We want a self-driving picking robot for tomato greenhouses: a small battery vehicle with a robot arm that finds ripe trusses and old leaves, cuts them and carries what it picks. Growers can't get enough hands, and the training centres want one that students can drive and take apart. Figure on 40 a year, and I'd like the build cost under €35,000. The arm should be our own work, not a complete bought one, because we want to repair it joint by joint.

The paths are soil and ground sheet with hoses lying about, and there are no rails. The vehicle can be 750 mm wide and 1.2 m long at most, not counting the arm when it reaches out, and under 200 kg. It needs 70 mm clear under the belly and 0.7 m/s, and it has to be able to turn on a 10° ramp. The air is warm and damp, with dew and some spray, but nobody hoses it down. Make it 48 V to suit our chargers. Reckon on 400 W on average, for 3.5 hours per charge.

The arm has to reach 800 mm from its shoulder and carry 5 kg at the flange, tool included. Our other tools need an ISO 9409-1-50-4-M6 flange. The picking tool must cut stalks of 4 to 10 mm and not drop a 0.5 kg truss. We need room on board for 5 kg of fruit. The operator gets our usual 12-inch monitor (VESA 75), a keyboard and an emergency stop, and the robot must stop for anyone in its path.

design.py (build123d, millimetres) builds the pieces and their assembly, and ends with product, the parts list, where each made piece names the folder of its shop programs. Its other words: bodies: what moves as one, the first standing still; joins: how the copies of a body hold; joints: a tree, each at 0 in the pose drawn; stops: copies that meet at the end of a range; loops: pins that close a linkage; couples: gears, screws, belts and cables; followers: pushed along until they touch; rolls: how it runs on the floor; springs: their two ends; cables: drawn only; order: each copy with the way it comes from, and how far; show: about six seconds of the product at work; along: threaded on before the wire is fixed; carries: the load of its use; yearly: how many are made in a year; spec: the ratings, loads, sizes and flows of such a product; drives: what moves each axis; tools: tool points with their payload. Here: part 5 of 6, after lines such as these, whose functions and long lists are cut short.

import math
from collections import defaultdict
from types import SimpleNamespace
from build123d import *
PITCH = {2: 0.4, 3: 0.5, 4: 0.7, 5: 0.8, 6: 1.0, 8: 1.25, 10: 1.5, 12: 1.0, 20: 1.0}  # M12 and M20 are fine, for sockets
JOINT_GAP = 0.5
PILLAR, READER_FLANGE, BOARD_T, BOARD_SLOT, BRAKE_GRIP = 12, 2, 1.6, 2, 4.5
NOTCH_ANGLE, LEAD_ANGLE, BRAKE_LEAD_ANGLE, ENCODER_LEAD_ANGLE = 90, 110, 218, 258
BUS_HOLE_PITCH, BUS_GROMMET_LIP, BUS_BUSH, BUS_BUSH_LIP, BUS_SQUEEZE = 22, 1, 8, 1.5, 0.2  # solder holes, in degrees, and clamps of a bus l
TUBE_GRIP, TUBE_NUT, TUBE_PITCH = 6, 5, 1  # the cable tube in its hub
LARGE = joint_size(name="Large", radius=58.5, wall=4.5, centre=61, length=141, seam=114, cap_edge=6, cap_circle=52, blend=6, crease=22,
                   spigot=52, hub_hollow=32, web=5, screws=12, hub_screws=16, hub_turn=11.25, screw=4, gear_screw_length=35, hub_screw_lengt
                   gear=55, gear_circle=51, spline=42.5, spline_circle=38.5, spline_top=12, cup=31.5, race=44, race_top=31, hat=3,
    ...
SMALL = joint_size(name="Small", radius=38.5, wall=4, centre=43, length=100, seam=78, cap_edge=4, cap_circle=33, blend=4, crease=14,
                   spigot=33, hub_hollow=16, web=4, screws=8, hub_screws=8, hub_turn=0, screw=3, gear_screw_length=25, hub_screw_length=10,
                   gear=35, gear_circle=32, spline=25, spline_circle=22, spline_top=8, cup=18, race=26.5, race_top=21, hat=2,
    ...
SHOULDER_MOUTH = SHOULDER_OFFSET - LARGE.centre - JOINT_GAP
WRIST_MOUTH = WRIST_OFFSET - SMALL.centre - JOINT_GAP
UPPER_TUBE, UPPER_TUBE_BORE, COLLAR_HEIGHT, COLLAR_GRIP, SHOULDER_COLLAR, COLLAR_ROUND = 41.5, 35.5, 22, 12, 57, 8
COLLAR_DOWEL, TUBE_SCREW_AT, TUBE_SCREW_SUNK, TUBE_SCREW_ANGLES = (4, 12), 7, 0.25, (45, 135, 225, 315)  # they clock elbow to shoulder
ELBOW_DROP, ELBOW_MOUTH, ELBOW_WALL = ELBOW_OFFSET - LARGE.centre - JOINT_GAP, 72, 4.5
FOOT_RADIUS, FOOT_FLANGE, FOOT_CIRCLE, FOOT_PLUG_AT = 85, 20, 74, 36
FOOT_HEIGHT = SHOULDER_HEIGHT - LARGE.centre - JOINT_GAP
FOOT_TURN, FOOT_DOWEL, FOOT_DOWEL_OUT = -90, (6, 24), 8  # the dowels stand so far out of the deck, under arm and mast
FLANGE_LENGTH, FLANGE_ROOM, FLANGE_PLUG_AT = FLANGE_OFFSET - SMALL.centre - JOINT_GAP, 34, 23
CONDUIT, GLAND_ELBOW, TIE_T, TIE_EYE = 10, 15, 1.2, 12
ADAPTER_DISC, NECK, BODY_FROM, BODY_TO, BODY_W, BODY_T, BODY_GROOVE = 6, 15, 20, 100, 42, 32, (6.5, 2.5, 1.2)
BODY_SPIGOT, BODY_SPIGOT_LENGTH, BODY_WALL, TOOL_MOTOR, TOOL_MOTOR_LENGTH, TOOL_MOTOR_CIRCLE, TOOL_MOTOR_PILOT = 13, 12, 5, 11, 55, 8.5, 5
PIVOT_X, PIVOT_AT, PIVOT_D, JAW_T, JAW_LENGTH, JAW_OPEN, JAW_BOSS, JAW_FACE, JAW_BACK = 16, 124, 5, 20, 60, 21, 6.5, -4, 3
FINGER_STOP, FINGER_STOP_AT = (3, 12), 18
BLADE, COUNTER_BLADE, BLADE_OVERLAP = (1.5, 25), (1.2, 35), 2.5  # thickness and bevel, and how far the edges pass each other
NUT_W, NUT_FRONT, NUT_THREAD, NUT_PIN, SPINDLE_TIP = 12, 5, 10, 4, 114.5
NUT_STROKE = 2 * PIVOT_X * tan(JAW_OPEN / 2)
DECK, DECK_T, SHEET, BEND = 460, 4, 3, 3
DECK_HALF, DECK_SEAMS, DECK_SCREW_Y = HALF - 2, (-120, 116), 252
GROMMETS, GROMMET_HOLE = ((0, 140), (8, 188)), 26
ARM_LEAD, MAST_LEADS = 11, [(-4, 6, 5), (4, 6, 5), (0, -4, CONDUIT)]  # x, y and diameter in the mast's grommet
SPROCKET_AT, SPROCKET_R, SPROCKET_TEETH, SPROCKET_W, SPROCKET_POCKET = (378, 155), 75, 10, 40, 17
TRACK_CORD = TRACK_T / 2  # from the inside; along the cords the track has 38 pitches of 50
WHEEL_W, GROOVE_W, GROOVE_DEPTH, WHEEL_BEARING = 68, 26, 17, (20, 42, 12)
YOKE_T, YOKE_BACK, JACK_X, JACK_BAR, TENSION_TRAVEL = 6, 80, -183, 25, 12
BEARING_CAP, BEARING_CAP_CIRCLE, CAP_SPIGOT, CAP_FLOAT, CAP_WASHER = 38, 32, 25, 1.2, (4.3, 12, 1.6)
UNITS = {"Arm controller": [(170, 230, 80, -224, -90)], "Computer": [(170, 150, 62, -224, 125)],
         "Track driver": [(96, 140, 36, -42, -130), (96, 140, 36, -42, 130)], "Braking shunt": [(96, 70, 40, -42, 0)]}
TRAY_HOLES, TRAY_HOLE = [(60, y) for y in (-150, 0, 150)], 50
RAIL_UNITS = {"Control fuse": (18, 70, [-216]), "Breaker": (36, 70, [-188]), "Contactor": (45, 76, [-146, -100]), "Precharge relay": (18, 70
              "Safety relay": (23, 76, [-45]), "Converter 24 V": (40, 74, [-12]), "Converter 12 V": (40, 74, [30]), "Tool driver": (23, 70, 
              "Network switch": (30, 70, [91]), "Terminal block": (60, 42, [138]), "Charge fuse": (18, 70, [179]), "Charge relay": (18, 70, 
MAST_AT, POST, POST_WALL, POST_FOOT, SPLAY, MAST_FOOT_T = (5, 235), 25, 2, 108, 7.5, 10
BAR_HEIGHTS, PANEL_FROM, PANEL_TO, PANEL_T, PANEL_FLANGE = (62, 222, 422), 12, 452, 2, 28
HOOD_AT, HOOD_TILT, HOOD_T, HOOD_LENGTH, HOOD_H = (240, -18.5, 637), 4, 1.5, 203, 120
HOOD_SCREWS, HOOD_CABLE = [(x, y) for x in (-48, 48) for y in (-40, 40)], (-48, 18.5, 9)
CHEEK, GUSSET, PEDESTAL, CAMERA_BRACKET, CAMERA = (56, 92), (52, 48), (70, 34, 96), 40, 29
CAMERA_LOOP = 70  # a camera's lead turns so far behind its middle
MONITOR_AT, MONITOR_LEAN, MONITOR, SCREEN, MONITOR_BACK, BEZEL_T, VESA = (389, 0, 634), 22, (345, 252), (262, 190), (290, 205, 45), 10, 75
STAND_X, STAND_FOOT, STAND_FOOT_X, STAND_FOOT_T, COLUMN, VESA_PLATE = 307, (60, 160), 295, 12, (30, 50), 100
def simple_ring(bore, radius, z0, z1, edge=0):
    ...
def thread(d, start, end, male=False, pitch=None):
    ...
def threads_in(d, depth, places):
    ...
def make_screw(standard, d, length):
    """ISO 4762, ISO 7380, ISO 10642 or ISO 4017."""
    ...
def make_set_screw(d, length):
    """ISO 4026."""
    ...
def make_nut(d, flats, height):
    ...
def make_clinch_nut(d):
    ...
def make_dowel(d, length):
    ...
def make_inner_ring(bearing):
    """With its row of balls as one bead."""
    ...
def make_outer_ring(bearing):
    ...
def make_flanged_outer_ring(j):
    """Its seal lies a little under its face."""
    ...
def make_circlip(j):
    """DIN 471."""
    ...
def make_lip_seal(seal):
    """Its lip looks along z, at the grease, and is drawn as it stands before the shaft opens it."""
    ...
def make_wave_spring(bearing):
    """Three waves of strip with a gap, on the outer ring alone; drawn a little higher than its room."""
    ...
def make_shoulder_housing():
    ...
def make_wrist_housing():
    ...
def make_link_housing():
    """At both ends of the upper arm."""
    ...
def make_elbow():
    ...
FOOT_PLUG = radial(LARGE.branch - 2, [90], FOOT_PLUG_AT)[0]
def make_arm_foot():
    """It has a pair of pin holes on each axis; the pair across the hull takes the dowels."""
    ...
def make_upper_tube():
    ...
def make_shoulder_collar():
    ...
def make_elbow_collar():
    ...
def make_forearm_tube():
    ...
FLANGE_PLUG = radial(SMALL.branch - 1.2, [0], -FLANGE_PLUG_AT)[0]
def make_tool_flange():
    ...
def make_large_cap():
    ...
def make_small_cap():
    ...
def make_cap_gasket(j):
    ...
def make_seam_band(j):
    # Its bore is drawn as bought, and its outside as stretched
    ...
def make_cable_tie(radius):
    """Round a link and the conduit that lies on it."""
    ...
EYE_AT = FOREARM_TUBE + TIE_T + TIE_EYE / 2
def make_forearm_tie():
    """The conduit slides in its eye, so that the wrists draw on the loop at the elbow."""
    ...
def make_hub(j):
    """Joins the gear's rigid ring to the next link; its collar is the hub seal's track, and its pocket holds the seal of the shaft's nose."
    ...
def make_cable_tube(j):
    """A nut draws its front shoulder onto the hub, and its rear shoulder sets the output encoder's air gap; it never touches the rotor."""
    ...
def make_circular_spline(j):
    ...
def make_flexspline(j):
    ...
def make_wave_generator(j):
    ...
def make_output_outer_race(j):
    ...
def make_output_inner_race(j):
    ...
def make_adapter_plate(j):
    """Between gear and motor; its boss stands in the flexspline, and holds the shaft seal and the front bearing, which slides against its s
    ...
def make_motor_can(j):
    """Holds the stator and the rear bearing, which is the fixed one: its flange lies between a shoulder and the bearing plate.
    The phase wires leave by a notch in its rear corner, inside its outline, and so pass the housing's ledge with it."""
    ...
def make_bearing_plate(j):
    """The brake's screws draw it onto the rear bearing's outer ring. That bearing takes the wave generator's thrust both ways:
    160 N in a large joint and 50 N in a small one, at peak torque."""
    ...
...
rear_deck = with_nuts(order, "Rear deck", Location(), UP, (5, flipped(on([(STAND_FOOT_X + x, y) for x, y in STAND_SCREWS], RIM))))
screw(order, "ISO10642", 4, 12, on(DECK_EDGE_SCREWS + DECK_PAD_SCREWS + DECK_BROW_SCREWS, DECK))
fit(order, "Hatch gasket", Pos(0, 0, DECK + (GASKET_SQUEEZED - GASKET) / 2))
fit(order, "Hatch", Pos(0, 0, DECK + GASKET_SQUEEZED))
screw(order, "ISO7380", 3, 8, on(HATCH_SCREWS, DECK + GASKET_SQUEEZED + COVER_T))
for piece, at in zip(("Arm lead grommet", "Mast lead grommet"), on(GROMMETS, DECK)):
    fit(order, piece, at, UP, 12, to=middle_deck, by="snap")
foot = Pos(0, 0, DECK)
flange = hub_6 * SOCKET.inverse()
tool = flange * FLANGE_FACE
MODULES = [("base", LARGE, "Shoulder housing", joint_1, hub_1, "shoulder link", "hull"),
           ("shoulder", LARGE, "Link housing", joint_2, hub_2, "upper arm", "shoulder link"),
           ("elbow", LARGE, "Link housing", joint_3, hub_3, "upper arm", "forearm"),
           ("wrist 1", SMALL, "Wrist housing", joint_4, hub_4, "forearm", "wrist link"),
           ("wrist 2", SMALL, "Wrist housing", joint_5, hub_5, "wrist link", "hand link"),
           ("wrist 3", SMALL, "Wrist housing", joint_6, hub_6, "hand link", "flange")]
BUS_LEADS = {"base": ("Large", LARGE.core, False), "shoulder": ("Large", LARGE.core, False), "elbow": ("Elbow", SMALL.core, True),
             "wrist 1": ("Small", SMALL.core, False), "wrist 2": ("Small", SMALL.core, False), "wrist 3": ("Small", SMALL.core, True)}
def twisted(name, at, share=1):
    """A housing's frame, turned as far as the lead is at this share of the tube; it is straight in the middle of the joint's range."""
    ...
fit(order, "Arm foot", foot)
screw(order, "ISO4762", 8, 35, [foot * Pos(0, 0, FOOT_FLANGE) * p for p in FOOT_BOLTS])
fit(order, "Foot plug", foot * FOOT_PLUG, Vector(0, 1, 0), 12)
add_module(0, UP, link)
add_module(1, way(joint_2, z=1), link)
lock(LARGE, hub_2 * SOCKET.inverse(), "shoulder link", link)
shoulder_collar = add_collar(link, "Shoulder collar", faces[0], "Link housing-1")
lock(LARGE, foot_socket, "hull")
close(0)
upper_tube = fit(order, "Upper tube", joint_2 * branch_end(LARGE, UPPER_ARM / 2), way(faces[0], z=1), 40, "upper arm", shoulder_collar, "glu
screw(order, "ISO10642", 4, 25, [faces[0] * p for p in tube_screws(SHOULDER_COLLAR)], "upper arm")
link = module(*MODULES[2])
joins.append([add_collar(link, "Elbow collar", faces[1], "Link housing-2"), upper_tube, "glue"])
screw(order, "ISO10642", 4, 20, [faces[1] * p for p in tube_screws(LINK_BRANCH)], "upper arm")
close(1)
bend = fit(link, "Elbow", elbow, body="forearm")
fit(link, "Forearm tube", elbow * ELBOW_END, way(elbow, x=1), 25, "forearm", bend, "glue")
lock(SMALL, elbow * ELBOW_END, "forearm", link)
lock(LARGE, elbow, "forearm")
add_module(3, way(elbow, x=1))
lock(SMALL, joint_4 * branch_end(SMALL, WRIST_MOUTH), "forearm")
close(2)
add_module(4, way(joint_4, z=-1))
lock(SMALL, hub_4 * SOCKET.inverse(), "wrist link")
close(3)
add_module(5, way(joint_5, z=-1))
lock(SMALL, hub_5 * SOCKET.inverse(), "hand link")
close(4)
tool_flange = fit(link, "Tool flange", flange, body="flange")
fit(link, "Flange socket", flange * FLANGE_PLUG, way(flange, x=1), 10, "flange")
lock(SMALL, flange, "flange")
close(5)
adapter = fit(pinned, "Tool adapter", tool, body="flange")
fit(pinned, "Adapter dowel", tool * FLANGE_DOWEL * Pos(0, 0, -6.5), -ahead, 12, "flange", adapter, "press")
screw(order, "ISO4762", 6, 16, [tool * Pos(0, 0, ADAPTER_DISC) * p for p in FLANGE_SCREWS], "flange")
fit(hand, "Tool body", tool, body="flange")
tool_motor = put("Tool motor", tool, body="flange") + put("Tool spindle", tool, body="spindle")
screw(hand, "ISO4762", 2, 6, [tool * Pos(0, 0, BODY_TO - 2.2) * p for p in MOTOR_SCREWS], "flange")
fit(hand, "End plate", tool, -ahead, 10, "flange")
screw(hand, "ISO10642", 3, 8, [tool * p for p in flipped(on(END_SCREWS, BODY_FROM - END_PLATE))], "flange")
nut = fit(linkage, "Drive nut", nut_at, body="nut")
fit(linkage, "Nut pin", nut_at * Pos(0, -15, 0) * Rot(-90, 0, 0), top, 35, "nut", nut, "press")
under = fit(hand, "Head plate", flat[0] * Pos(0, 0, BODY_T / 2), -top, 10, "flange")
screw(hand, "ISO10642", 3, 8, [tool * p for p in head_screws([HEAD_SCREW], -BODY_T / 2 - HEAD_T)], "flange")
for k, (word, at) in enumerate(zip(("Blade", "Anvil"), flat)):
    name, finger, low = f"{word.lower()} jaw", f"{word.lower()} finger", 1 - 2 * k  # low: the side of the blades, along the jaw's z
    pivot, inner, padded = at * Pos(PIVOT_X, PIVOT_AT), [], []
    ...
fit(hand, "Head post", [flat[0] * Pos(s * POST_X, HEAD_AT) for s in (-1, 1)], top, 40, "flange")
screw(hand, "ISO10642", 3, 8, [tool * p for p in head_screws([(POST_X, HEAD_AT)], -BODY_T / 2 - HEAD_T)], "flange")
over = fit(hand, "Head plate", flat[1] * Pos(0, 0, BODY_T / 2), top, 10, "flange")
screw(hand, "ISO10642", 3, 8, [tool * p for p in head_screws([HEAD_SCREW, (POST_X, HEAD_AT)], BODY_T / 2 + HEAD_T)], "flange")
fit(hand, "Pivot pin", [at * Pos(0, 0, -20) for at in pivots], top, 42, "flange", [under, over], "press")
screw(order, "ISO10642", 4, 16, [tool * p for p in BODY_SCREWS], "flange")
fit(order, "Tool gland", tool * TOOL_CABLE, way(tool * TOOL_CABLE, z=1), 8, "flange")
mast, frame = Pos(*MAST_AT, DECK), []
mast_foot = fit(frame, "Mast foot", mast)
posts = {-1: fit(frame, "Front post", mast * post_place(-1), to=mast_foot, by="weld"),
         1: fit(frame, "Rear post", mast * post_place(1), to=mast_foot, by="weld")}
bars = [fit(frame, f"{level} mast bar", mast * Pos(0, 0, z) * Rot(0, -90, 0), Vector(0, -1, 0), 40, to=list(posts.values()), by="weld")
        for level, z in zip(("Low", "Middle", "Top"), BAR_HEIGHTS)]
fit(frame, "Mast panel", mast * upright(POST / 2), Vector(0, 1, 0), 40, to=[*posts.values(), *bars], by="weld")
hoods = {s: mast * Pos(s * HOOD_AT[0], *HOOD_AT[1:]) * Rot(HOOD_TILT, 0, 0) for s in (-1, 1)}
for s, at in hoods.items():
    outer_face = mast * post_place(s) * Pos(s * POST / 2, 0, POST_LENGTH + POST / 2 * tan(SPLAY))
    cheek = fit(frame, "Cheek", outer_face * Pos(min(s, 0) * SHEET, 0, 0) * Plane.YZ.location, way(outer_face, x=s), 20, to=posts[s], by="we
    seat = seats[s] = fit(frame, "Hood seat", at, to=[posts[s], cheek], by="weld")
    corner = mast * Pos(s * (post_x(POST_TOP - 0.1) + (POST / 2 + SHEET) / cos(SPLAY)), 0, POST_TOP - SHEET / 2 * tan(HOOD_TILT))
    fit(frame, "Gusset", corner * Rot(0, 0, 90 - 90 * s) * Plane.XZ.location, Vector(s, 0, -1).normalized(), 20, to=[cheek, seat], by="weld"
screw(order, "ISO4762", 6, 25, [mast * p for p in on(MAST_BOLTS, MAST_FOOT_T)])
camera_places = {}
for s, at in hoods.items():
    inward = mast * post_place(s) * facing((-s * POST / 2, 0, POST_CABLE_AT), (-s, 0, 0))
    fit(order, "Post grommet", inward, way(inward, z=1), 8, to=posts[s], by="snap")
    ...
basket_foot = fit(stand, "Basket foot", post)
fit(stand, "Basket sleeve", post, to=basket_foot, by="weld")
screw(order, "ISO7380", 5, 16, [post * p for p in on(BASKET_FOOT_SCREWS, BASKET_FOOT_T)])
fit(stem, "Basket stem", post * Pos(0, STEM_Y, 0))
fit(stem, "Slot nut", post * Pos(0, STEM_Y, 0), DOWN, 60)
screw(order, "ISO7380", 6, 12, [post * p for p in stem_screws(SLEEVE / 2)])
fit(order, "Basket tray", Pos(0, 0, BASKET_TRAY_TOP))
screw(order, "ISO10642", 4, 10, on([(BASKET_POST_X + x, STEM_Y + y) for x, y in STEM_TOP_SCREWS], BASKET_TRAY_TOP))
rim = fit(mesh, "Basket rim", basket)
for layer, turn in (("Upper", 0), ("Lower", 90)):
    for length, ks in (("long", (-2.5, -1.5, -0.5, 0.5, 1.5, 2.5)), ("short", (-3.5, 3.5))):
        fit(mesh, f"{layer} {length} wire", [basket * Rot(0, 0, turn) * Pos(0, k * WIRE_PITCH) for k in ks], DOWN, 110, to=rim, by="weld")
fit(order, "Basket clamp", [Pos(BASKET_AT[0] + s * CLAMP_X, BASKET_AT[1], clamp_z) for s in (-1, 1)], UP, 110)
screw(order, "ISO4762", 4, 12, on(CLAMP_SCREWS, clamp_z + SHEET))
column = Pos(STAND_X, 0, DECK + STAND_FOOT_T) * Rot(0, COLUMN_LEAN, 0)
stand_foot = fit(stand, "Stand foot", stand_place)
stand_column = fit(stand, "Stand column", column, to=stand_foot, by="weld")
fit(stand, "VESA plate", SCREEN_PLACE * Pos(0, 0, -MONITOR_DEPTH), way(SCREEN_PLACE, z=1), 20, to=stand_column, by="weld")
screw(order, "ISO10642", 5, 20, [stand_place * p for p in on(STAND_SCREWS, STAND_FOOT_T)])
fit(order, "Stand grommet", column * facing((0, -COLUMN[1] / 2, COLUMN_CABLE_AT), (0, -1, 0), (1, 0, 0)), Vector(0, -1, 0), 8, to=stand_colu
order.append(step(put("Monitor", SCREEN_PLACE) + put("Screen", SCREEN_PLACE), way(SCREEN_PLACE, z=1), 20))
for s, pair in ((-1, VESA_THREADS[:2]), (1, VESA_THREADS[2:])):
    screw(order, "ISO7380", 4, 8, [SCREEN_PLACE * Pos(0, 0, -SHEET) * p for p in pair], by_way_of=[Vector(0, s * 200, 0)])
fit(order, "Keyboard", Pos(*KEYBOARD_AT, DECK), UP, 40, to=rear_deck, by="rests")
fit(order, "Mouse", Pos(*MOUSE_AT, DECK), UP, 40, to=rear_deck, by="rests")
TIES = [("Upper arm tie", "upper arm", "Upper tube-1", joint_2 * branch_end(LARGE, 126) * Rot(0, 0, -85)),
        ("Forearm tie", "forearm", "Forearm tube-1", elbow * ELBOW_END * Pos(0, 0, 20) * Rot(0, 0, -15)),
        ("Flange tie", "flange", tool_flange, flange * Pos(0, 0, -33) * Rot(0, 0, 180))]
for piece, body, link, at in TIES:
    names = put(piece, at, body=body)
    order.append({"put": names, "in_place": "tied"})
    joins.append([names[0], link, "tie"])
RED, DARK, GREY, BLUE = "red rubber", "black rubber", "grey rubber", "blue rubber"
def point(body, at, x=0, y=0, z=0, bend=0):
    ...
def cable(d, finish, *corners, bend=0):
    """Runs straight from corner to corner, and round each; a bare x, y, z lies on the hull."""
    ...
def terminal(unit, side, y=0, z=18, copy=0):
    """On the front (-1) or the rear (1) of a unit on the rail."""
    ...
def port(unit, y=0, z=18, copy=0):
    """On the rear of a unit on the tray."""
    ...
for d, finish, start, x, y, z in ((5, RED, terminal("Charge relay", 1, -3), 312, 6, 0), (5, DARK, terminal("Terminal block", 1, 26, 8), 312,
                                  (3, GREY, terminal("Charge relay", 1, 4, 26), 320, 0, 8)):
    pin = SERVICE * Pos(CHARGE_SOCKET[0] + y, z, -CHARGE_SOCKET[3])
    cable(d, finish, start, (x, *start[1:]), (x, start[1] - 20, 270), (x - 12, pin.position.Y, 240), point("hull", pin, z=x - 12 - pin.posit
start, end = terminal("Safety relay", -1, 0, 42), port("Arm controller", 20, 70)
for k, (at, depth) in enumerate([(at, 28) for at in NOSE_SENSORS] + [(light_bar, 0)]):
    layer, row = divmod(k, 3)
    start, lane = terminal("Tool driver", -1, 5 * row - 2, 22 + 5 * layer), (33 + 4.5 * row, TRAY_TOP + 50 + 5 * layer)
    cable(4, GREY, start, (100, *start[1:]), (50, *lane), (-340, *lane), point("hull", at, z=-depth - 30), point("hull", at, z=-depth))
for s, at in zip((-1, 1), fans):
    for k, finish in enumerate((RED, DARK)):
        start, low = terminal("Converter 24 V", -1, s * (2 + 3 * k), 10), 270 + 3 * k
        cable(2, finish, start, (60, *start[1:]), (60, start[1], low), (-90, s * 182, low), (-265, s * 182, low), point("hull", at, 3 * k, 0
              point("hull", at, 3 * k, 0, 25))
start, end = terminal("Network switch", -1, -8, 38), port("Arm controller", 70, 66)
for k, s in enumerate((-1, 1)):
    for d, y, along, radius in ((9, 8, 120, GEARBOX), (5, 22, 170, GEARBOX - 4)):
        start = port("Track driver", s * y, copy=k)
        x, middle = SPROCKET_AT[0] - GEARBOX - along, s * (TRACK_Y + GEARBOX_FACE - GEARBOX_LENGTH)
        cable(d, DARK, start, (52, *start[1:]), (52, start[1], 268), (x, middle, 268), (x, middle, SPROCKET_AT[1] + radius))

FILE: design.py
# Cameras and monitor
for s, at in hoods.items():
    start, post, hole = terminal("Network switch", -1, 8, 30 + 4 * s), mast * post_place(s), (GROMMETS[1][0] + MAST_LEADS[s > 0][0], GROMMETS[1][1] + MAST_LEADS[s > 0][1])
    cable(5, DARK, start, (70, *start[1:]), (*hole, 392), (*hole, DECK + 34), point("hull", post, -s * 50, 0, POST_CABLE_AT),
          point("hull", post, z=POST_CABLE_AT),
          point("hull", at, s * HOOD_CABLE[0], HOOD_CABLE[1], -12), point("hull", at, s * HOOD_CABLE[0], HOOD_CABLE[1], 60),
          point("hull", camera_places[s], s * HOOD_CABLE[0], CAMERA_LOOP, CAMERA / 2), point("hull", camera_places[s], 0, CAMERA_LOOP, CAMERA / 2),
          point("hull", camera_places[s], 0, 21, CAMERA / 2))
for (x, _, d), start, rise, loop in zip(MONITOR_LEADS, (port("Computer", -40, 52), terminal("Converter 12 V", -1, -8, 30)), (10, 6),
                                        ([(345, -85, 478), (385, -125, 432), (438, -80, 452)], [(345, -60, 505), (385, -45, 450), (428, -20, 470)])):
    cable(d, DARK, start, (95, *start[1:]), (135, start[1], 418), (STAND_X + x, rise, 418), point("hull", column, x, rise, 0),
          point("hull", column, x, rise, COLUMN_CABLE_AT), point("hull", column, x, -52, COLUMN_CABLE_AT), *loop,
          point("hull", SCREEN_PLACE, loop[-1][1] + 10, 1.4 - MONITOR_BACK[1] / 2, -30))

# Arm: the lead to its foot, the bus from board to board, and each joint's own leads
start = port("Arm controller", 100, 66)
cable(ARM_LEAD, DARK, start, (-70, *start[1:]), (*GROMMETS[0], start[2]), (*GROMMETS[0], DECK + FOOT_PLUG_AT), point("hull", foot * FOOT_PLUG, z=52))


def by_the_tube(k, core, reach):
    """From its solder hole over into the board's grommet, down the tube, through the bush, and on to so far beyond the housing."""
    name, j, _, at, _, case, output = MODULES[k]
    _, d, fused = BUS_LEADS[name]
    top, hole = j.board + BOARD_T, at * bus_hole(j, core - (fused and core < 0))
    crown, start, end = top + BUS_GROMMET_LIP + 3.2 * d, j.board - 3 * d, j.tube_from + BUS_BUSH
    down = [(case, 0, crown), (case, 0, start), (case, 0.5, (start + end) / 2), (output, 1, end), (output, 1, -JOINT_GAP - reach)]
    return [point(case, hole, z=top), point(case, hole, z=crown)] + [point(body, twisted(name, at, share) * core_spot(j, core, z)) for body, share, z in down]


def by_the_can(k, core):
    """From the branch up the motor can to the board's socket."""
    _, j, _, at, _, case, _ = MODULES[k]
    return [point(case, at, r, core * j.core_pitch, z) for r, z in ((j.cable_way, j.centre), (j.cable_way, j.socket_z), (j.bus_socket, j.socket_z))]


for core, finish in ((-1, RED), (0, BLUE), (1, DARK)):
    cable(LARGE.core, finish, *by_the_tube(0, core, FOOT_HEIGHT - FOOT_PLUG_AT), point("hull", foot * FOOT_PLUG, 0, -core * LARGE.core_pitch, -8))
    cable(LARGE.core, finish, *by_the_tube(1, core, SHOULDER_MOUTH - LARGE.cable_way), *by_the_can(0, core)[1:])
    cable(LARGE.core, finish, *by_the_can(1, core)[::-1], *by_the_can(2, -core))
    cable(SMALL.core, finish, *by_the_tube(2, core, ELBOW_DROP), *by_the_can(3, core))
    for k in (3, 4):
        cable(SMALL.core, finish, *by_the_tube(k, core, WRIST_MOUTH - SMALL.cable_way), *by_the_can(k + 1, core)[1:])
    cable(SMALL.core, finish, *by_the_tube(5, core, FLANGE_PLUG_AT), point("flange", flange * FLANGE_PLUG, 0, core * SMALL.core_pitch, -7))
for _, j, _, at, _, case, _ in MODULES:
    notch, lane, top = at * Rot(0, 0, NOTCH_ANGLE), (j.brake + j.can_radius) / 2, j.stack_to + j.end_turns
    for y in (-j.phase - 0.05, 0, j.phase + 0.05):
        cable(j.phase, "yellow rubber", point(case, at * Rot(0, 0, LEAD_ANGLE), j.outer_socket, y, j.socket_z),
              *[point(case, at * Rot(0, 0, LEAD_ANGLE), j.cable_way, y, z) for z in (j.socket_z, j.brake_to + 4)],
              *[point(case, notch, r, y, z) for r, z in ((lane, j.brake_from + 4), (lane, j.rear_bearing + 2), (j.stator - 2, top - 1.5))])
    for finish, angle, z in ((GREY, BRAKE_LEAD_ANGLE, j.brake_to - 5), (BLUE, ENCODER_LEAD_ANGLE, j.brake_to + READER_FLANGE / 2)):
        cable(1.6, finish, *[point(case, at * Rot(0, 0, angle), r, 0, h)
                             for r, h in ((j.outer_socket, j.socket_z), (j.cable_way, j.socket_z), (j.cable_way, z), (j.brake, z))])

# The tool's conduit hangs in loops between its ties, and slides in the forearm's eye. From deck to upper arm it is 720 long, and the base needs
# 570 of it at the end of its range. From there to the flange it is 1170: elbow and wrists need 890, and 200 more when all three wrists are turned
# 90 degrees from this pose, as far as the controller lets them with the tool on. The slack lies behind the base and behind the forearm
start, hole = terminal("Tool driver", -1, 0, 32), (GROMMETS[1][0], GROMMETS[1][1] + MAST_LEADS[2][1])
upper, fore, wrist = (tie[3] * Pos(radius, 0, 0) for tie, radius in zip(TIES, (UPPER_TUBE + CONDUIT / 2, EYE_AT, SMALL.branch + CONDUIT / 2)))
cable(CONDUIT, DARK, start, (80, *start[1:]), (*hole, 385), (*hole, 565), (115, 185, 565), (115, 185, DECK + CONDUIT), (145, 95, DECK + CONDUIT),
      (135, 120, 600), point("shoulder link", Location(), 76, 30, 622),
      point("upper arm", upper, 26, 55, -30), point("upper arm", upper, z=-30), point("upper arm", upper, z=30), point("upper arm", Location(), 205, -180, 735),
      point("upper arm", Location(), 268, -130, 808), point("forearm", Location(), 272, -10, 850), point("forearm", fore, 25, 0, -85),
      point("forearm", fore, z=-35), point("forearm", fore, z=45),
      *[point("forearm", Location(), *corner) for corner in ((125, 100, 860), (48, 105, 845), (25, 5, 928))],
      point("wrist link", Location(), -50, -70, 1003), point("hand link", Location(), -165, -66, 1030), point("flange", wrist, z=30),
      point("flange", wrist, z=-20),
      point("flange", tool * TOOL_CABLE, 15, 0, GLAND_ELBOW), point("flange", tool * TOOL_CABLE, 9, 0, GLAND_ELBOW), bend=200)
cable(4, DARK, point("flange", tool * TOOL_CABLE, z=-6), point("flange", tool, -TOOL_MOTOR / 2, 0, BODY_TO - BODY_WALL - TOOL_MOTOR_LENGTH - 2))


def copies(piece, shape):
    return [at * shape for at in placed[piece]]


if __name__ == "__main__":
    assembly = Compound(children=[
        *copies("Belly", make_belly()),  # Belly
        *copies("Right hull side", make_right_hull_side()),  # Right hull side
        *copies("Left hull side", make_left_hull_side()),  # Left hull side
        *copies("Window frame", make_window_frame()),  # Window frame
        *copies("Cross beam", make_cross_beam()),  # Cross beam
        *copies("Arm pad", make_arm_pad()),  # Arm pad
        *copies("Chin", make_chin()),  # Chin
        *copies("Nose", make_nose()),  # Nose
        *copies("Brow", make_brow()),  # Brow
        *copies("Corner ledge", make_corner_ledge()),  # Corner ledge
        *copies("Console lug", make_console_lug()),  # Console lug
        *copies("Nut plate", make_nut_plate()),  # Nut plate
        *copies("Battery rail", make_battery_rail()),  # Battery rail
        *copies("Inner plate", make_inner_plate()),  # Inner plate
        *copies("Console", make_console()),  # Console
        *copies("Flap", make_flap()),  # Flap
        *copies("Service panel", make_service_panel()),  # Service panel
        *copies("Yoke", make_yoke()),  # Yoke
        *copies("Front deck", make_front_deck()),  # Front deck
        *copies("Middle deck", make_middle_deck()),  # Middle deck
        *copies("Rear deck", make_rear_deck()),  # Rear deck
        *copies("Hatch", make_hatch()),  # Hatch
        *copies("Hatch gasket", make_hatch_gasket()),  # Hatch gasket
        *copies("Deck seal", make_deck_seal(2 * DECK_HALF)),  # Deck seal
        *copies("Short deck seal", make_deck_seal(SHORT_SEAL)),  # Short deck seal
        *copies("Front rim seal", make_rim_seal(0)),  # Front rim seal
        *copies("Middle rim seal", make_rim_seal(1)),  # Middle rim seal
        *copies("Rear rim seal", make_rim_seal(2)),  # Rear rim seal
        *copies("Console seal", make_console_seal()),  # Console seal
        *copies("Side cover", make_side_cover()),  # Side cover
        *copies("Cover seal", make_cover_seal()),  # Cover seal
        *copies("Outer plate", make_outer_plate()),  # Outer plate
        *copies("Idler plate", make_idler_plate()),  # Idler plate
        *copies("Basket tray", make_basket_tray()),  # Basket tray
        *copies("Front tray", make_front_tray()),  # Front tray
        *copies("Rear tray", make_rear_tray()),  # Rear tray
        *copies("Road wheel", make_road_wheel()),  # Road wheel
        *copies("Idler", make_idler()),  # Idler
        *copies("Axle", make_axle()),  # Axle
        *copies("Axle spacer", make_axle_spacer()),  # Axle spacer
        *copies("Frame tie", make_frame_tie()),  # Frame tie
        *copies("Sprocket", make_sprocket()),  # Sprocket
        *copies("Sprocket spacer", make_sprocket_spacer()),  # Sprocket spacer
        *copies("Bearing cap", make_bearing_cap()),  # Bearing cap
        *copies("Cap washer", simple_ring(CAP_WASHER[0] / 2, CAP_WASHER[1] / 2, 0, CAP_WASHER[2])),  # Cap washer
        *copies("Jack bar", make_jack_bar()),  # Jack bar
        *copies("Track", make_track()),  # Track
        *copies("Track gearmotor", make_track_gearmotor()),  # Track gearmotor
        *copies("Track output shaft", make_track_output_shaft()),  # Track output shaft
        *copies("Key", make_key()),  # Key
        *copies("Battery", make_battery()),  # Battery
        *copies("Charge socket", make_charge_socket()),  # Charge socket
        *copies("Isolator", make_isolator()),  # Isolator
        *copies("Arm controller", make_flanged_unit(*UNITS["Arm controller"][0][:3])),  # Arm controller
        *copies("Computer", make_flanged_unit(*UNITS["Computer"][0][:3], fins=True)),  # Computer

        *copies("Track driver", make_flanged_unit(*UNITS["Track driver"][0][:3], fins=True)),  # Track driver
        *copies("Braking shunt", make_flanged_unit(*UNITS["Braking shunt"][0][:3], fins=True)),  # Braking shunt
        *copies("DIN rail", make_din_rail()),  # DIN rail
        *copies("Control fuse", make_rail_unit(*RAIL_UNITS["Control fuse"][:2])),  # Control fuse
        *copies("Breaker", make_rail_unit(*RAIL_UNITS["Breaker"][:2])),  # Breaker
        *copies("Contactor", make_rail_unit(*RAIL_UNITS["Contactor"][:2])),  # Contactor
        *copies("Precharge relay", make_rail_unit(*RAIL_UNITS["Precharge relay"][:2])),  # Precharge relay
        *copies("Safety relay", make_rail_unit(*RAIL_UNITS["Safety relay"][:2])),  # Safety relay
        *copies("Converter 24 V", make_rail_unit(*RAIL_UNITS["Converter 24 V"][:2])),  # Converter 24 V
        *copies("Converter 12 V", make_rail_unit(*RAIL_UNITS["Converter 12 V"][:2])),  # Converter 12 V
        *copies("Tool driver", make_rail_unit(*RAIL_UNITS["Tool driver"][:2])),  # Tool driver
        *copies("Network switch", make_rail_unit(*RAIL_UNITS["Network switch"][:2])),  # Network switch
        *copies("Terminal block", make_rail_unit(*RAIL_UNITS["Terminal block"][:2])),  # Terminal block
        *copies("Charge fuse", make_rail_unit(*RAIL_UNITS["Charge fuse"][:2])),  # Charge fuse
        *copies("Charge relay", make_rail_unit(*RAIL_UNITS["Charge relay"][:2])),  # Charge relay
        *copies("Fan", make_fan()),  # Fan
        *copies("Fan filter", make_fan_filter()),  # Fan filter
        *copies("Outlet mat", make_outlet_mat()),  # Outlet mat
        *copies("Red button", make_button()),  # Red button
        *copies("Green button", make_button()),  # Green button
        *copies("Blue button", make_button()),  # Blue button
        *copies("Amber button", make_button()),  # Amber button
        *copies("Plain button", make_button()),  # Plain button
        *copies("Stop button", make_stop_button()),  # Stop button
        *copies("Button nut", make_nut(22, 25, 3)),  # Button nut
        *copies("Range sensor", make_range_sensor()),  # Range sensor
        *copies("Sensor nut", make_nut(18, 24, 4)),  # Sensor nut
        *copies("Meter", make_meter()),  # Meter
        *copies("Light bar", make_light_bar()),  # Light bar
        *copies("Rating plate", make_rating_plate()),  # Rating plate
        *copies("Fixed leaf", make_fixed_leaf()),  # Fixed leaf
        *copies("Moving leaf", make_moving_leaf()),  # Moving leaf
        *copies("Arm lead grommet", make_grommet(GROMMET_HOLE, DECK_T, [(0, 0, ARM_LEAD)])),  # Arm lead grommet
        *copies("Mast lead grommet", make_grommet(GROMMET_HOLE, DECK_T, MAST_LEADS)),  # Mast lead grommet
        *copies("Tray grommet", make_grommet(TRAY_HOLE, DECK_T)),  # Tray grommet
        *copies("Lock nut M4", make_nut(4, 7, 5)),  # Lock nut M4
        *copies("Hood grommet", make_grommet(HOOD_CABLE[2], SHEET + HOOD_T + 2)),  # Hood grommet
        *copies("Post grommet", make_grommet(POST_CABLE_HOLE, POST_WALL)),  # Post grommet
        *copies("Stand grommet", make_grommet(COLUMN_CABLE_HOLE, 2, MONITOR_LEADS)),  # Stand grommet
        *copies("Shoulder housing", make_shoulder_housing()),  # Shoulder housing
        *copies("Link housing", make_link_housing()),  # Link housing
        *copies("Wrist housing", make_wrist_housing()),  # Wrist housing
        *copies("Elbow", make_elbow()),  # Elbow
        *copies("Upper tube", make_upper_tube()),  # Upper tube
        *copies("Forearm tube", make_forearm_tube()),  # Forearm tube
        *copies("Arm foot", make_arm_foot()),  # Arm foot
        *copies("Shoulder collar", make_shoulder_collar()),  # Shoulder collar
        *copies("Elbow collar", make_elbow_collar()),  # Elbow collar
        *copies("Tool flange", make_tool_flange()),  # Tool flange
        *copies("Large cap", make_large_cap()),  # Large cap
        *copies("Large cap gasket", make_cap_gasket(LARGE)),  # Large cap gasket
        *copies("Large hub", make_hub(LARGE)),  # Large hub
        *copies("Large adapter plate", make_adapter_plate(LARGE)),  # Large adapter plate
        *copies("Large motor can", make_motor_can(LARGE)),  # Large motor can
        *copies("Large bearing plate", make_bearing_plate(LARGE)),  # Large bearing plate
        *copies("Large cable tube", make_cable_tube(LARGE)),  # Large cable tube
        *copies("Large rotor shaft", make_rotor_shaft(LARGE)),  # Large rotor shaft
        *copies("Large drive board", make_drive_board(LARGE)),  # Large drive board
        *copies("Large seam band", make_seam_band(LARGE)),  # Large seam band
        *copies("Large hub seal", make_lip_seal(LARGE.hub_seal)),  # Large hub seal
        *copies("Large shaft seal", make_lip_seal(LARGE.shaft_seal)),  # Large shaft seal
        *copies("Large nose seal", make_lip_seal(LARGE.nose_seal)),  # Large nose seal
        *copies("Large wave spring", make_wave_spring(LARGE.bearing)),  # Large wave spring
        *copies("Large circlip", make_circlip(LARGE)),  # Large circlip
        *copies("Large tube nut", make_nut(2 * LARGE.tube, LARGE.tube_nut, TUBE_NUT)),  # Large tube nut
        *copies("Large wave generator", make_wave_generator(LARGE)),  # Large wave generator
        *copies("Large flexspline", make_flexspline(LARGE)),  # Large flexspline
        *copies("Large output outer race", make_output_outer_race(LARGE)),  # Large output outer race
        *copies("Large circular spline", make_circular_spline(LARGE)),  # Large circular spline
        *copies("Large output inner race", make_output_inner_race(LARGE)),  # Large output inner race
        *copies("Large stator", make_stator(LARGE)),  # Large stator
        *copies("Large rotor", make_rotor(LARGE)),  # Large rotor
        *copies("Large brake body", make_brake_body(LARGE)),  # Large brake body
        *copies("Large brake disc", make_brake_disc(LARGE)),  # Large brake disc
        *copies("Large motor encoder ring", make_motor_encoder_ring(LARGE)),  # Large motor encoder ring
        *copies("Large output encoder ring", make_output_encoder_ring(LARGE)),  # Large output encoder ring
        *copies("Large encoder reader", make_encoder_reader(LARGE)),  # Large encoder reader
        *copies("Small cap", make_small_cap()),  # Small cap
        *copies("Small cap gasket", make_cap_gasket(SMALL)),  # Small cap gasket
        *copies("Small hub", make_hub(SMALL)),  # Small hub
        *copies("Small adapter plate", make_adapter_plate(SMALL)),  # Small adapter plate
        *copies("Small motor can", make_motor_can(SMALL)),  # Small motor can
        *copies("Small bearing plate", make_bearing_plate(SMALL)),  # Small bearing plate
        *copies("Small cable tube", make_cable_tube(SMALL)),  # Small cable tube
        *copies("Small rotor shaft", make_rotor_shaft(SMALL)),  # Small rotor shaft
        *copies("Small drive board", make_drive_board(SMALL)),  # Small drive board
        *copies("Small seam band", make_seam_band(SMALL)),  # Small seam band
        *copies("Small hub seal", make_lip_seal(SMALL.hub_seal)),  # Small hub seal
        *copies("Small shaft seal", make_lip_seal(SMALL.shaft_seal)),  # Small shaft seal
        *copies("Small nose seal", make_lip_seal(SMALL.nose_seal)),  # Small nose seal
        *copies("Small wave spring", make_wave_spring(SMALL.bearing)),  # Small wave spring
        *copies("Small circlip", make_circlip(SMALL)),  # Small circlip
        *copies("Small tube nut", make_nut(2 * SMALL.tube, SMALL.tube_nut, TUBE_NUT)),  # Small tube nut
        *copies("Small wave generator", make_wave_generator(SMALL)),  # Small wave generator
        *copies("Small flexspline", make_flexspline(SMALL)),  # Small flexspline
        *copies("Small output outer race", make_output_outer_race(SMALL)),  # Small output outer race
        *copies("Small circular spline", make_circular_spline(SMALL)),  # Small circular spline
        *copies("Small output inner race", make_output_inner_race(SMALL)),  # Small output inner race
        *copies("Small stator", make_stator(SMALL)),  # Small stator
        *copies("Small rotor", make_rotor(SMALL)),  # Small rotor
        *copies("Small brake body", make_brake_body(SMALL)),  # Small brake body
        *copies("Small brake disc", make_brake_disc(SMALL)),  # Small brake disc
        *copies("Small motor encoder ring", make_motor_encoder_ring(SMALL)),  # Small motor encoder ring
        *copies("Small output encoder ring", make_output_encoder_ring(SMALL)),  # Small output encoder ring
        *copies("Small encoder reader", make_encoder_reader(SMALL)),  # Small encoder reader
        *copies("Large bus grommet", make_bus_grommet(LARGE, LARGE.core)),  # Large bus grommet
        *copies("Large bus bush", make_bus_bush(LARGE, LARGE.core)),  # Large bus bush
        *copies("Elbow bus grommet", make_bus_grommet(LARGE, SMALL.core)),  # Elbow bus grommet
        *copies("Elbow bus bush", make_bus_bush(LARGE, SMALL.core)),  # Elbow bus bush
        *copies("Small bus grommet", make_bus_grommet(SMALL, SMALL.core)),  # Small bus grommet
        *copies("Small bus bush", make_bus_bush(SMALL, SMALL.core)),  # Small bus bush
        *copies("Bearing 6805 inner ring", make_inner_ring(LARGE.bearing)),  # Bearing 6805 inner ring
        *copies("Bearing 6805 outer ring", make_outer_ring(LARGE.bearing)),  # Bearing 6805 outer ring
        *copies("Bearing 6803 inner ring", make_inner_ring(SMALL.bearing)),  # Bearing 6803 inner ring
        *copies("Bearing 6803 outer ring", make_outer_ring(SMALL.bearing)),  # Bearing 6803 outer ring
        *copies("Bearing F6805 inner ring", make_inner_ring(LARGE.bearing)),  # Bearing F6805 inner ring
        *copies("Bearing F6805 outer ring", make_flanged_outer_ring(LARGE)),  # Bearing F6805 outer ring
        *copies("Bearing F6803 inner ring", make_inner_ring(SMALL.bearing)),  # Bearing F6803 inner ring
        *copies("Bearing F6803 outer ring", make_flanged_outer_ring(SMALL)),  # Bearing F6803 outer ring
        *copies("Bearing 6700 inner ring", make_inner_ring(SMALL.tube_bearing)),  # Bearing 6700 inner ring
        *copies("Bearing 6700 outer ring", make_outer_ring(SMALL.tube_bearing)),  # Bearing 6700 outer ring
        *copies("Bearing 6702 inner ring", make_inner_ring(LARGE.tube_bearing)),  # Bearing 6702 inner ring
        *copies("Bearing 6702 outer ring", make_outer_ring(LARGE.tube_bearing)),  # Bearing 6702 outer ring
        *copies("Bearing 6004 inner ring", make_inner_ring(WHEEL_BEARING)),  # Bearing 6004 inner ring
        *copies("Bearing 6004 outer ring", make_outer_ring(WHEEL_BEARING)),  # Bearing 6004 outer ring
        *copies("Board pillar", make_board_pillar()),  # Board pillar
        *copies("Foot plug", make_foot_plug()),  # Foot plug
        *copies("Flange socket", make_flange_socket()),  # Flange socket
        *copies("Adapter dowel", make_dowel(6, 12)),  # Adapter dowel
        *copies("Collar dowel", make_dowel(*COLLAR_DOWEL)),  # Collar dowel
        *copies("Foot dowel", make_dowel(*FOOT_DOWEL)),  # Foot dowel
        *copies("Nut pin", make_dowel(NUT_PIN, 30)),  # Nut pin
        *copies("Pivot pin", make_dowel(PIVOT_D, 40)),  # Pivot pin
        *copies("Finger stop", make_dowel(*FINGER_STOP)),  # Finger stop
        *copies("Tool adapter", make_tool_adapter()),  # Tool adapter
        *copies("Tool body", make_tool_body()),  # Tool body
        *copies("End plate", make_end_plate()),  # End plate
        *copies("Head plate", make_head_plate()),  # Head plate
        *copies("Head post", make_head_post()),  # Head post
        *copies("Jaw", make_jaw()),  # Jaw
        *copies("Blade finger", make_blade_finger()),  # Blade finger
        *copies("Anvil finger", make_anvil_finger()),  # Anvil finger
        *copies("Finger spring", make_finger_spring()),  # Finger spring
        *copies("Jaw pad", make_jaw_pad()),  # Jaw pad
        *copies("Blade shim", make_blade_shim()),  # Blade shim
        *copies("Blade", make_blade(BLADE)),  # Blade
        *copies("Counter blade", make_blade(COUNTER_BLADE)),  # Counter blade
        *copies("Jaw spacer", make_jaw_spacer()),  # Jaw spacer
        *copies("Spring spacer", make_spring_spacer()),  # Spring spacer
        *copies("Disc springs", make_disc_springs()),  # Disc springs
        *copies("Drive nut", make_drive_nut()),  # Drive nut
        *copies("Tool motor", make_tool_motor()),  # Tool motor
        *copies("Tool gland", make_tool_gland()),  # Tool gland
        *copies("Tool spindle", make_tool_spindle()),  # Tool spindle
        *copies("Mast foot", make_mast_foot()),  # Mast foot
        *copies("Front post", make_front_post()),  # Front post
        *copies("Rear post", make_rear_post()),  # Rear post
        *copies("Mast panel", make_mast_panel()),  # Mast panel
        *copies("Cheek", make_cheek()),  # Cheek
        *copies("Gusset", make_gusset()),  # Gusset
        *copies("Hood seat", make_hood_seat()),  # Hood seat
        *copies("Low mast bar", make_mast_bar(BAR_HEIGHTS[0])),  # Low mast bar
        *copies("Middle mast bar", make_mast_bar(BAR_HEIGHTS[1])),  # Middle mast bar
        *copies("Top mast bar", make_mast_bar(BAR_HEIGHTS[2])),  # Top mast bar
        *copies("Hood floor", make_hood_floor()),  # Hood floor
        *copies("Hood roof", make_hood_roof()),  # Hood roof
        *copies("Hood back", make_hood_back()),  # Hood back
        *copies("Pedestal", make_pedestal()),  # Pedestal
        *copies("Camera bracket", make_camera_bracket()),  # Camera bracket
        *copies("Camera", make_camera()),  # Camera
        *copies("Basket foot", make_basket_foot()),  # Basket foot
        *copies("Basket sleeve", make_basket_sleeve()),  # Basket sleeve
        *copies("Stand foot", make_stand_foot()),  # Stand foot
        *copies("Stand column", make_stand_column()),  # Stand column
        *copies("VESA plate", make_vesa_plate()),  # VESA plate
        *copies("Basket stem", make_basket_stem()),  # Basket stem
        *copies("Slot nut", make_slot_nut()),  # Slot nut
        *copies("Basket clamp", make_basket_clamp()),  # Basket clamp
        *copies("Basket rim", make_basket_rim()),  # Basket rim
        *copies("Upper long wire", make_basket_wire(short=False, upper=True)),  # Upper long wire
        *copies("Upper short wire", make_basket_wire(short=True, upper=True)),  # Upper short wire
        *copies("Lower long wire", make_basket_wire(short=False, upper=False)),  # Lower long wire
        *copies("Lower short wire", make_basket_wire(short=True, upper=False)),  # Lower short wire
        *copies("Monitor", make_monitor()),  # Monitor
        *copies("Screen", make_screen()),  # Screen
        *copies("Keyboard", make_keyboard()),  # Keyboard
        *copies("Mouse", make_mouse()),  # Mouse
        *copies("Upper arm tie", make_cable_tie(UPPER_TUBE)),  # Upper arm tie
        *copies("Forearm tie", make_forearm_tie()),  # Forearm tie
        *copies("Flange tie", make_cable_tie(SMALL.branch)),  # Flange tie
        *copies("Clinch nut M3", make_clinch_nut(3)),  # Clinch nut M3
        *copies("Clinch nut M4", make_clinch_nut(4)),  # Clinch nut M4
        *copies("Clinch nut M5", make_clinch_nut(5)),  # Clinch nut M5
        *copies("Clinch nut M6", make_clinch_nut(6)),  # Clinch nut M6
        *copies("Lock nut M10", make_nut(10, 16, 8.4)),  # Lock nut M10
        *copies("Button screw M3x6", make_screw("ISO7380", 3, 6)),  # Button screw M3x6
        *copies("Button screw M3x8", make_screw("ISO7380", 3, 8)),  # Button screw M3x8
        *copies("Button screw M4x10", make_screw("ISO7380", 4, 10)),  # Button screw M4x10
        *copies("Button screw M4x12", make_screw("ISO7380", 4, 12)),  # Button screw M4x12
        *copies("Button screw M4x40", make_screw("ISO7380", 4, 40)),  # Button screw M4x40
        *copies("Button screw M4x6", make_screw("ISO7380", 4, 6)),  # Button screw M4x6
        *copies("Button screw M4x8", make_screw("ISO7380", 4, 8)),  # Button screw M4x8
        *copies("Button screw M5x10", make_screw("ISO7380", 5, 10)),  # Button screw M5x10
        *copies("Button screw M5x16", make_screw("ISO7380", 5, 16)),  # Button screw M5x16
        *copies("Button screw M6x12", make_screw("ISO7380", 6, 12)),  # Button screw M6x12
        *copies("Button screw M8x20", make_screw("ISO7380", 8, 20)),  # Button screw M8x20
        *copies("Button screw M8x25", make_screw("ISO7380", 8, 25)),  # Button screw M8x25
        *copies("Countersunk screw M3x10", make_screw("ISO10642", 3, 10)),  # Countersunk screw M3x10
        *copies("Countersunk screw M3x8", make_screw("ISO10642", 3, 8)),  # Countersunk screw M3x8
        *copies("Countersunk screw M4x10", make_screw("ISO10642", 4, 10)),  # Countersunk screw M4x10
        *copies("Countersunk screw M4x12", make_screw("ISO10642", 4, 12)),  # Countersunk screw M4x12
        *copies("Countersunk screw M4x16", make_screw("ISO10642", 4, 16)),  # Countersunk screw M4x16
        *copies("Countersunk screw M4x20", make_screw("ISO10642", 4, 20)),  # Countersunk screw M4x20
        *copies("Countersunk screw M4x25", make_screw("ISO10642", 4, 25)),  # Countersunk screw M4x25
        *copies("Countersunk screw M5x20", make_screw("ISO10642", 5, 20)),  # Countersunk screw M5x20
        *copies("Hexagon bolt M10x90", make_screw("ISO4017", 10, 90)),  # Hexagon bolt M10x90
        *copies("Set screw M2x5", make_set_screw(2, 5)),  # Set screw M2x5
        *copies("Socket screw M2x6", make_screw("ISO4762", 2, 6)),  # Socket screw M2x6
        *copies("Socket screw M3x10", make_screw("ISO4762", 3, 10)),  # Socket screw M3x10
        *copies("Socket screw M3x12", make_screw("ISO4762", 3, 12)),  # Socket screw M3x12
        *copies("Socket screw M3x25", make_screw("ISO4762", 3, 25)),  # Socket screw M3x25
        *copies("Socket screw M4x12", make_screw("ISO4762", 4, 12)),  # Socket screw M4x12
        *copies("Socket screw M4x16", make_screw("ISO4762", 4, 16)),  # Socket screw M4x16
        *copies("Socket screw M4x35", make_screw("ISO4762", 4, 35)),  # Socket screw M4x35
        *copies("Socket screw M5x20", make_screw("ISO4762", 5, 20)),  # Socket screw M5x20
        *copies("Socket screw M5x8", make_screw("ISO4762", 5, 8)),  # Socket screw M5x8
        *copies("Socket screw M6x16", make_screw("ISO4762", 6, 16)),  # Socket screw M6x16
        *copies("Socket screw M6x20", make_screw("ISO4762", 6, 20)),  # Socket screw M6x20
        *copies("Socket screw M6x25", make_screw("ISO4762", 6, 25)),  # Socket screw M6x25
        *copies("Socket screw M8x35", make_screw("ISO4762", 8, 35)),  # Socket screw M8x35
    ])


def made(folder, material, finish, **more):
    return {"folder": folder, "material": material, "finish": finish, **more}


def bought(name, finish, material, grams, **more):
    return {"bought": name, "finish": finish, "material": material, "grams": grams, **more}


def lip_seal(seal, grams):
    return bought("thin radial shaft seal {} x {} x {}, NBR".format(*seal), "black rubber", "rubber NBR", grams)


def bus_clamp(kind, core, grams):
    return bought(f"{kind}, gripping three cores of {core}", "black rubber", "silicone", grams)


BLACK, ARM_ORANGE, MAST_ORANGE = "#161618 paint", "#f0822a paint", "#d2431a paint"
ANODISED, BLACK_PLASTIC, CAP_BLACK = "#19191b anodised aluminium", "black plastic", "#232326 plastic"
LARGE_GEAR, SMALL_GEAR = (f"strain wave reducer SHG-{size}-100, hat type, with crossed roller bearing" for size in (25, 14))
LARGE_MOTOR, SMALL_MOTOR = "frameless motor 85 x 26, 48 V 520 W, 2 Nm, 5 Nm peak", "frameless motor 50 x 14, 48 V 160 W, 0.5 Nm, 1.4 Nm peak"
LARGE_BRAKE, SMALL_BRAKE = "spring-applied brake 80 x 18, 48 V 8 W, 2.5 Nm", "spring-applied brake 50 x 12, 48 V 5 W, 0.5 Nm"
TRACK_DRIVE = "brushless motor 48 V 750 W with right-angle planetary gear 30:1, with 24 V brake and encoder"
TOOL_DRIVE = "DC motor 22 mm, 24 V 25 W, with planetary gear, encoder, thrust bearing and greased M6 spindle"
DECK_SEAL, FRICTION_HINGE = "self-adhesive closed-cell EPDM foam strip 4 x 3", "torque hinge 50 x 52, 0.7 Nm of friction"
MONITOR_NAME = "industrial monitor 12 inch, 12 V 15 W"
BRIGHT_SCREWS = ("ISO10642 M4x10", "ISO10642 M4x12", "ISO7380 M4x12", "ISO4762 M8x35", "ISO4762 M6x25", "ISO7380 M5x16", "ISO7380 M6x12",
                 "ISO4762 M6x16", "ISO10642 M3x8", "ISO10642 M4x16", "ISO7380 M5x10", "ISO7380 M8x25")
APPROACH = 250
APPROACH_TURN = math.degrees(APPROACH / (SPROCKET_R + TRACK_CORD))
SHUT = 360 * NUT_STROKE / PITCH[6]

product = {
    "name": "Greenhouse picking robot",
    "yearly": 40,
    "pieces": {
        "Belly": made("belly", "mild steel S235", BLACK),
        "Right hull side": made("right_hull_side", "mild steel S235", BLACK),
        "Left hull side": made("left_hull_side", "mild steel S235", BLACK),
        "Window frame": made("window_frame", "mild steel S235", BLACK),
        "Cross beam": made("cross_beam", "mild steel S235", BLACK),
        "Arm pad": made("arm_pad", "mild steel S235", BLACK),
        "Chin": made("chin", "mild steel S235", BLACK),
        "Nose": made("nose", "mild steel S235", BLACK),
        "Brow": made("brow", "mild steel S235", BLACK),
        "Corner ledge": made("corner_ledge", "mild steel S235", BLACK),
        "Console lug": made("console_lug", "mild steel S235", BLACK),
        "Nut plate": made("nut_plate", "mild steel S235", BLACK),
        "Battery rail": made("battery_rail", "mild steel S235", BLACK),
        "Inner plate": made("inner_plate", "mild steel S235", BLACK),
        "Console": made("console", "mild steel S235", BLACK),
        "Flap": made("flap", "mild steel S235", BLACK),
        "Service panel": made("service_panel", "mild steel S235", BLACK),
        "Yoke": made("yoke", "mild steel S235", BLACK),
        "Front deck": made("front_deck", "aluminium 5052-H32", BLACK),
        "Middle deck": made("middle_deck", "aluminium 5052-H32", BLACK),
        "Rear deck": made("rear_deck", "aluminium 5052-H32", BLACK),
        "Hatch": made("hatch", "aluminium 5052-H32", BLACK),
        "Hatch gasket": made("hatch_gasket", "foam", "black rubber"),
        "Deck seal": bought(DECK_SEAL, "black rubber", "foam", 1),
        "Short deck seal": bought(DECK_SEAL, "black rubber", "foam", 0.2),
        "Front rim seal": bought(DECK_SEAL, "black rubber", "foam", 1.8),
        "Middle rim seal": bought(DECK_SEAL, "black rubber", "foam", 0.4),
        "Rear rim seal": bought(DECK_SEAL, "black rubber", "foam", 0.4),
        "Console seal": bought("self-adhesive closed-cell EPDM foam edge profile 5 x 4", "black rubber", "foam", 1.3),
        "Side cover": made("side_cover", "aluminium 5052-H32", BLACK),
        "Cover seal": made("cover_seal", "foam", "black rubber"),
        "Outer plate": made("outer_plate", "aluminium 5052-H32", BLACK),
        "Idler plate": made("idler_plate", "mild steel S235", BLACK),
        "Basket tray": made("basket_tray", "aluminium 5052-H32", BLACK),
        "Front tray": made("front_tray", "aluminium 5052-H32", "aluminium"),
        "Rear tray": made("rear_tray", "aluminium 5052-H32", "aluminium"),
        "Road wheel": made("road_wheel", "aluminium 6061-T6", ANODISED),
        "Idler": made("idler", "aluminium 6061-T6", ANODISED),
        "Axle": made("axle", "stainless steel 303", "stainless steel"),
        "Axle spacer": made("axle_spacer", "aluminium 6061-T6", ANODISED),
        "Frame tie": made("frame_tie", "aluminium 6061-T6", ANODISED),
        "Sprocket": made("sprocket", "aluminium 6061-T6", ANODISED),
        "Sprocket spacer": made("sprocket_spacer", "aluminium 6061-T6", ANODISED),
        "Bearing cap": made("bearing_cap", "aluminium 6061-T6", ANODISED),
        "Cap washer": bought("heavy washer 4.3 x 12 x 1.6, DIN 7349", "stainless steel", "stainless steel", 1.2),
        "Jack bar": made("jack_bar", "aluminium 6061-T6", ANODISED, threads=threads_in(10, JACK_BAR, JACK_THREAD)),
        "Track": bought("rubber track 120 x 50 x 38, aramid cords", "#3a3835 rubber", "rubber", 3600),
        "Track gearmotor": bought(TRACK_DRIVE, "dark grey paint", "steel", 7400, threads=threads_in(6, 14, GEARBOX_THREADS)),
        "Track output shaft": bought(TRACK_DRIVE, "steel", "steel", 700),
        "Key": bought("parallel key DIN 6885 A 8x7x36", "steel", "steel", 15),
        "Battery": bought("lithium NMC battery 48 V 40 Ah, 13 cells in series, with protection board, thermistor, 100 A fuse, and charge counter on CAN",
                          "blue paint", "steel", 12000),
        "Charge socket": bought("flanged charging socket 50 A, IP67, two poles and two pilot contacts", BLACK_PLASTIC, "PA6-GF30", 90),
        "Isolator": bought("battery isolator switch 60 V DC 150 A, lockable", "red plastic", "PA6-GF30", 220),
        "Arm controller": bought("arm controller 48 V 2 kW, 40 A, with safe torque off, CAN and Ethernet", "dark grey paint", "aluminium", 3800),
        "Computer": bought("fanless industrial computer 12 V 60 W", ANODISED, "aluminium", 2400),
        "Track driver": bought("brushless servo driver 48 V 30 A, with safe torque off and 24 V brake output", ANODISED, "aluminium", 650),
        "Braking shunt": bought("braking shunt regulator 56 V 200 W", "aluminium", "aluminium", 450),
        "DIN rail": bought("top-hat rail EN 60715 35 x 7.5", "zinc steel", "steel", 155),
        "Control fuse": bought("fuse holder with 10 A fuse, 48 V DC", "white plastic", "PC", 60),
        "Breaker": bought("circuit breaker 80 A DC", "white plastic", "PC", 250),
        "Contactor": bought("contactor 80 A DC with mirror contact, coil 24 V", "grey plastic", "PC", 480),
        "Precharge relay": bought("precharge module 48 V, relay with 3.3 ohm 50 W resistor, 24 V input, voltage monitor with two contacts",
                                  "grey plastic", "PC", 110),
        "Safety relay": bought("safety relay, two channels, with monitored reset, 24 V", "yellow plastic", "PC", 190),
        "Converter 24 V": bought("DC converter 48 V to 24 V 120 W, with remote on and off", "grey plastic", "PC", 510),
        "Converter 12 V": bought("DC converter 48 V to 12 V 120 W, with remote on and off", "grey plastic", "PC", 510),
        "Tool driver": bought("input and output module with motor driver 24 V 3 A, CAN", "green plastic", "PC", 150),
        "Network switch": bought("Ethernet switch with five ports, power over Ethernet, 12 V", "blue plastic", "PC", 260),
        "Terminal block": bought("fused terminal block 48 V 125 A", "grey plastic", "PC", 220),
        "Charge fuse": bought("fuse holder with 40 A fuse, 48 V DC", "white plastic", "PC", 70),
        "Charge relay": bought("relay 50 A DC with two breaking contacts, coil 24 V", "grey plastic", "PC", 140),
        "Fan": bought("fan 80 x 25, 24 V 2 W", BLACK_PLASTIC, "PBT-GF30", 90),
        "Fan filter": bought("fan filter 80, with its mat under a snap-on lid", BLACK_PLASTIC, "ABS", 25),
        "Outlet mat": bought("filter mat of open-cell foam, 5 thick, with a self-adhesive rim", "black rubber", "foam", 5),
        "Red button": bought("push button 22 mm 24 V, lit red", "red plastic", "stainless steel", 40, threads=[thread(22, (0, 0, 0), (0, 0, -18), True, 1)]),
        "Green button": bought("latching push button 22 mm, lit green", "green plastic", "stainless steel", 40,
                               threads=[thread(22, (0, 0, 0), (0, 0, -18), True, 1)]),
        "Blue button": bought("push button 22 mm 24 V, lit blue", "#4f8fe8 plastic", "stainless steel", 40,
                              threads=[thread(22, (0, 0, 0), (0, 0, -18), True, 1)]),
        "Amber button": bought("push button 22 mm 24 V, lit amber", "#f0a020 plastic", "stainless steel", 40,
                               threads=[thread(22, (0, 0, 0), (0, 0, -18), True, 1)]),
        "Plain button": bought("push button 22 mm 24 V, stainless", "stainless steel", "stainless steel", 40,
                               threads=[thread(22, (0, 0, 0), (0, 0, -18), True, 1)]),
        "Stop button": bought("emergency stop button 22 mm, two breaking contacts, 24 V", "#b81c34 plastic", "PA6", 70,
                              threads=[thread(22, (0, 0, 0), (0, 0, -18), True, 1)]),
        "Button nut": bought("panel nut M22x1", "nickel", "brass", 4, threads=[thread(22, (0, 0, 0), (0, 0, 3), pitch=1)]),
        "Range sensor": bought("ultrasonic range sensor M18, 24 V", BLACK_PLASTIC, "PBT-GF30", 35, threads=[thread(18, (0, 0, 0), (0, 0, -28), True, 1)]),
        "Sensor nut": bought("panel nut M18x1", "nickel", "brass", 7, threads=[thread(18, (0, 0, 0), (0, 0, 4), pitch=1)]),
        "Meter": bought("panel meter for the battery volts or charge, 48 V, with CAN input", "#3d6fd0 plastic", "ABS", 25),
        "Light bar": bought("LED work light 24 V 6 W", "dark grey paint", "aluminium", 120),
        "Rating plate": bought("self-adhesive rating plate", "aluminium", "aluminium", 12),
        "Fixed leaf": bought(FRICTION_HINGE, "stainless steel", "stainless steel", 32),
        "Moving leaf": bought(FRICTION_HINGE, "stainless steel", "stainless steel", 32),
        "Arm lead grommet": bought("slit cable grommet for a 26 hole, gripping one cable", "black rubber", "rubber", 5),
        "Mast lead grommet": bought("slit cable grommet for a 26 hole, gripping three cables", "black rubber", "rubber", 5),
        "Tray grommet": bought("cable grommet for a 50 hole", "black rubber", "rubber", 4),
        "Lock nut M4": {"bought": "ISO10511 M4"},
        "Hood grommet": bought("cable grommet for a 9 hole", "black rubber", "rubber", 0.7),
        "Post grommet": bought("cable grommet for a 13 hole", "black rubber", "rubber", 0.7),
        "Stand grommet": bought("slit cable grommet for a 20 hole, gripping two cables", "black rubber", "rubber", 2.5),
        "Shoulder housing": made("shoulder_housing", "aluminium A356", ARM_ORANGE),
        "Link housing": made("link_housing", "aluminium A356", ARM_ORANGE),
        "Wrist housing": made("wrist_housing", "aluminium A356", ARM_ORANGE),
        "Elbow": made("elbow", "aluminium A356", ARM_ORANGE),
        "Upper tube": made("upper_tube", "aluminium 6061-T6", ARM_ORANGE),
        "Forearm tube": made("forearm_tube", "aluminium 6061-T6", ARM_ORANGE),
        "Arm foot": made("arm_foot", "aluminium 6061-T6", ANODISED),
        "Shoulder collar": made("shoulder_collar", "aluminium 6061-T6", ANODISED),
        "Elbow collar": made("elbow_collar", "aluminium 6061-T6", ANODISED),
        "Tool flange": made("tool_flange", "aluminium 6061-T6", ANODISED),
        "Large cap": made("large_cap", "resin", CAP_BLACK),
        "Large cap gasket": made("large_cap_gasket", "foam", "black rubber"),
        "Large hub": made("large_hub", "aluminium 6061-T6", "aluminium"),
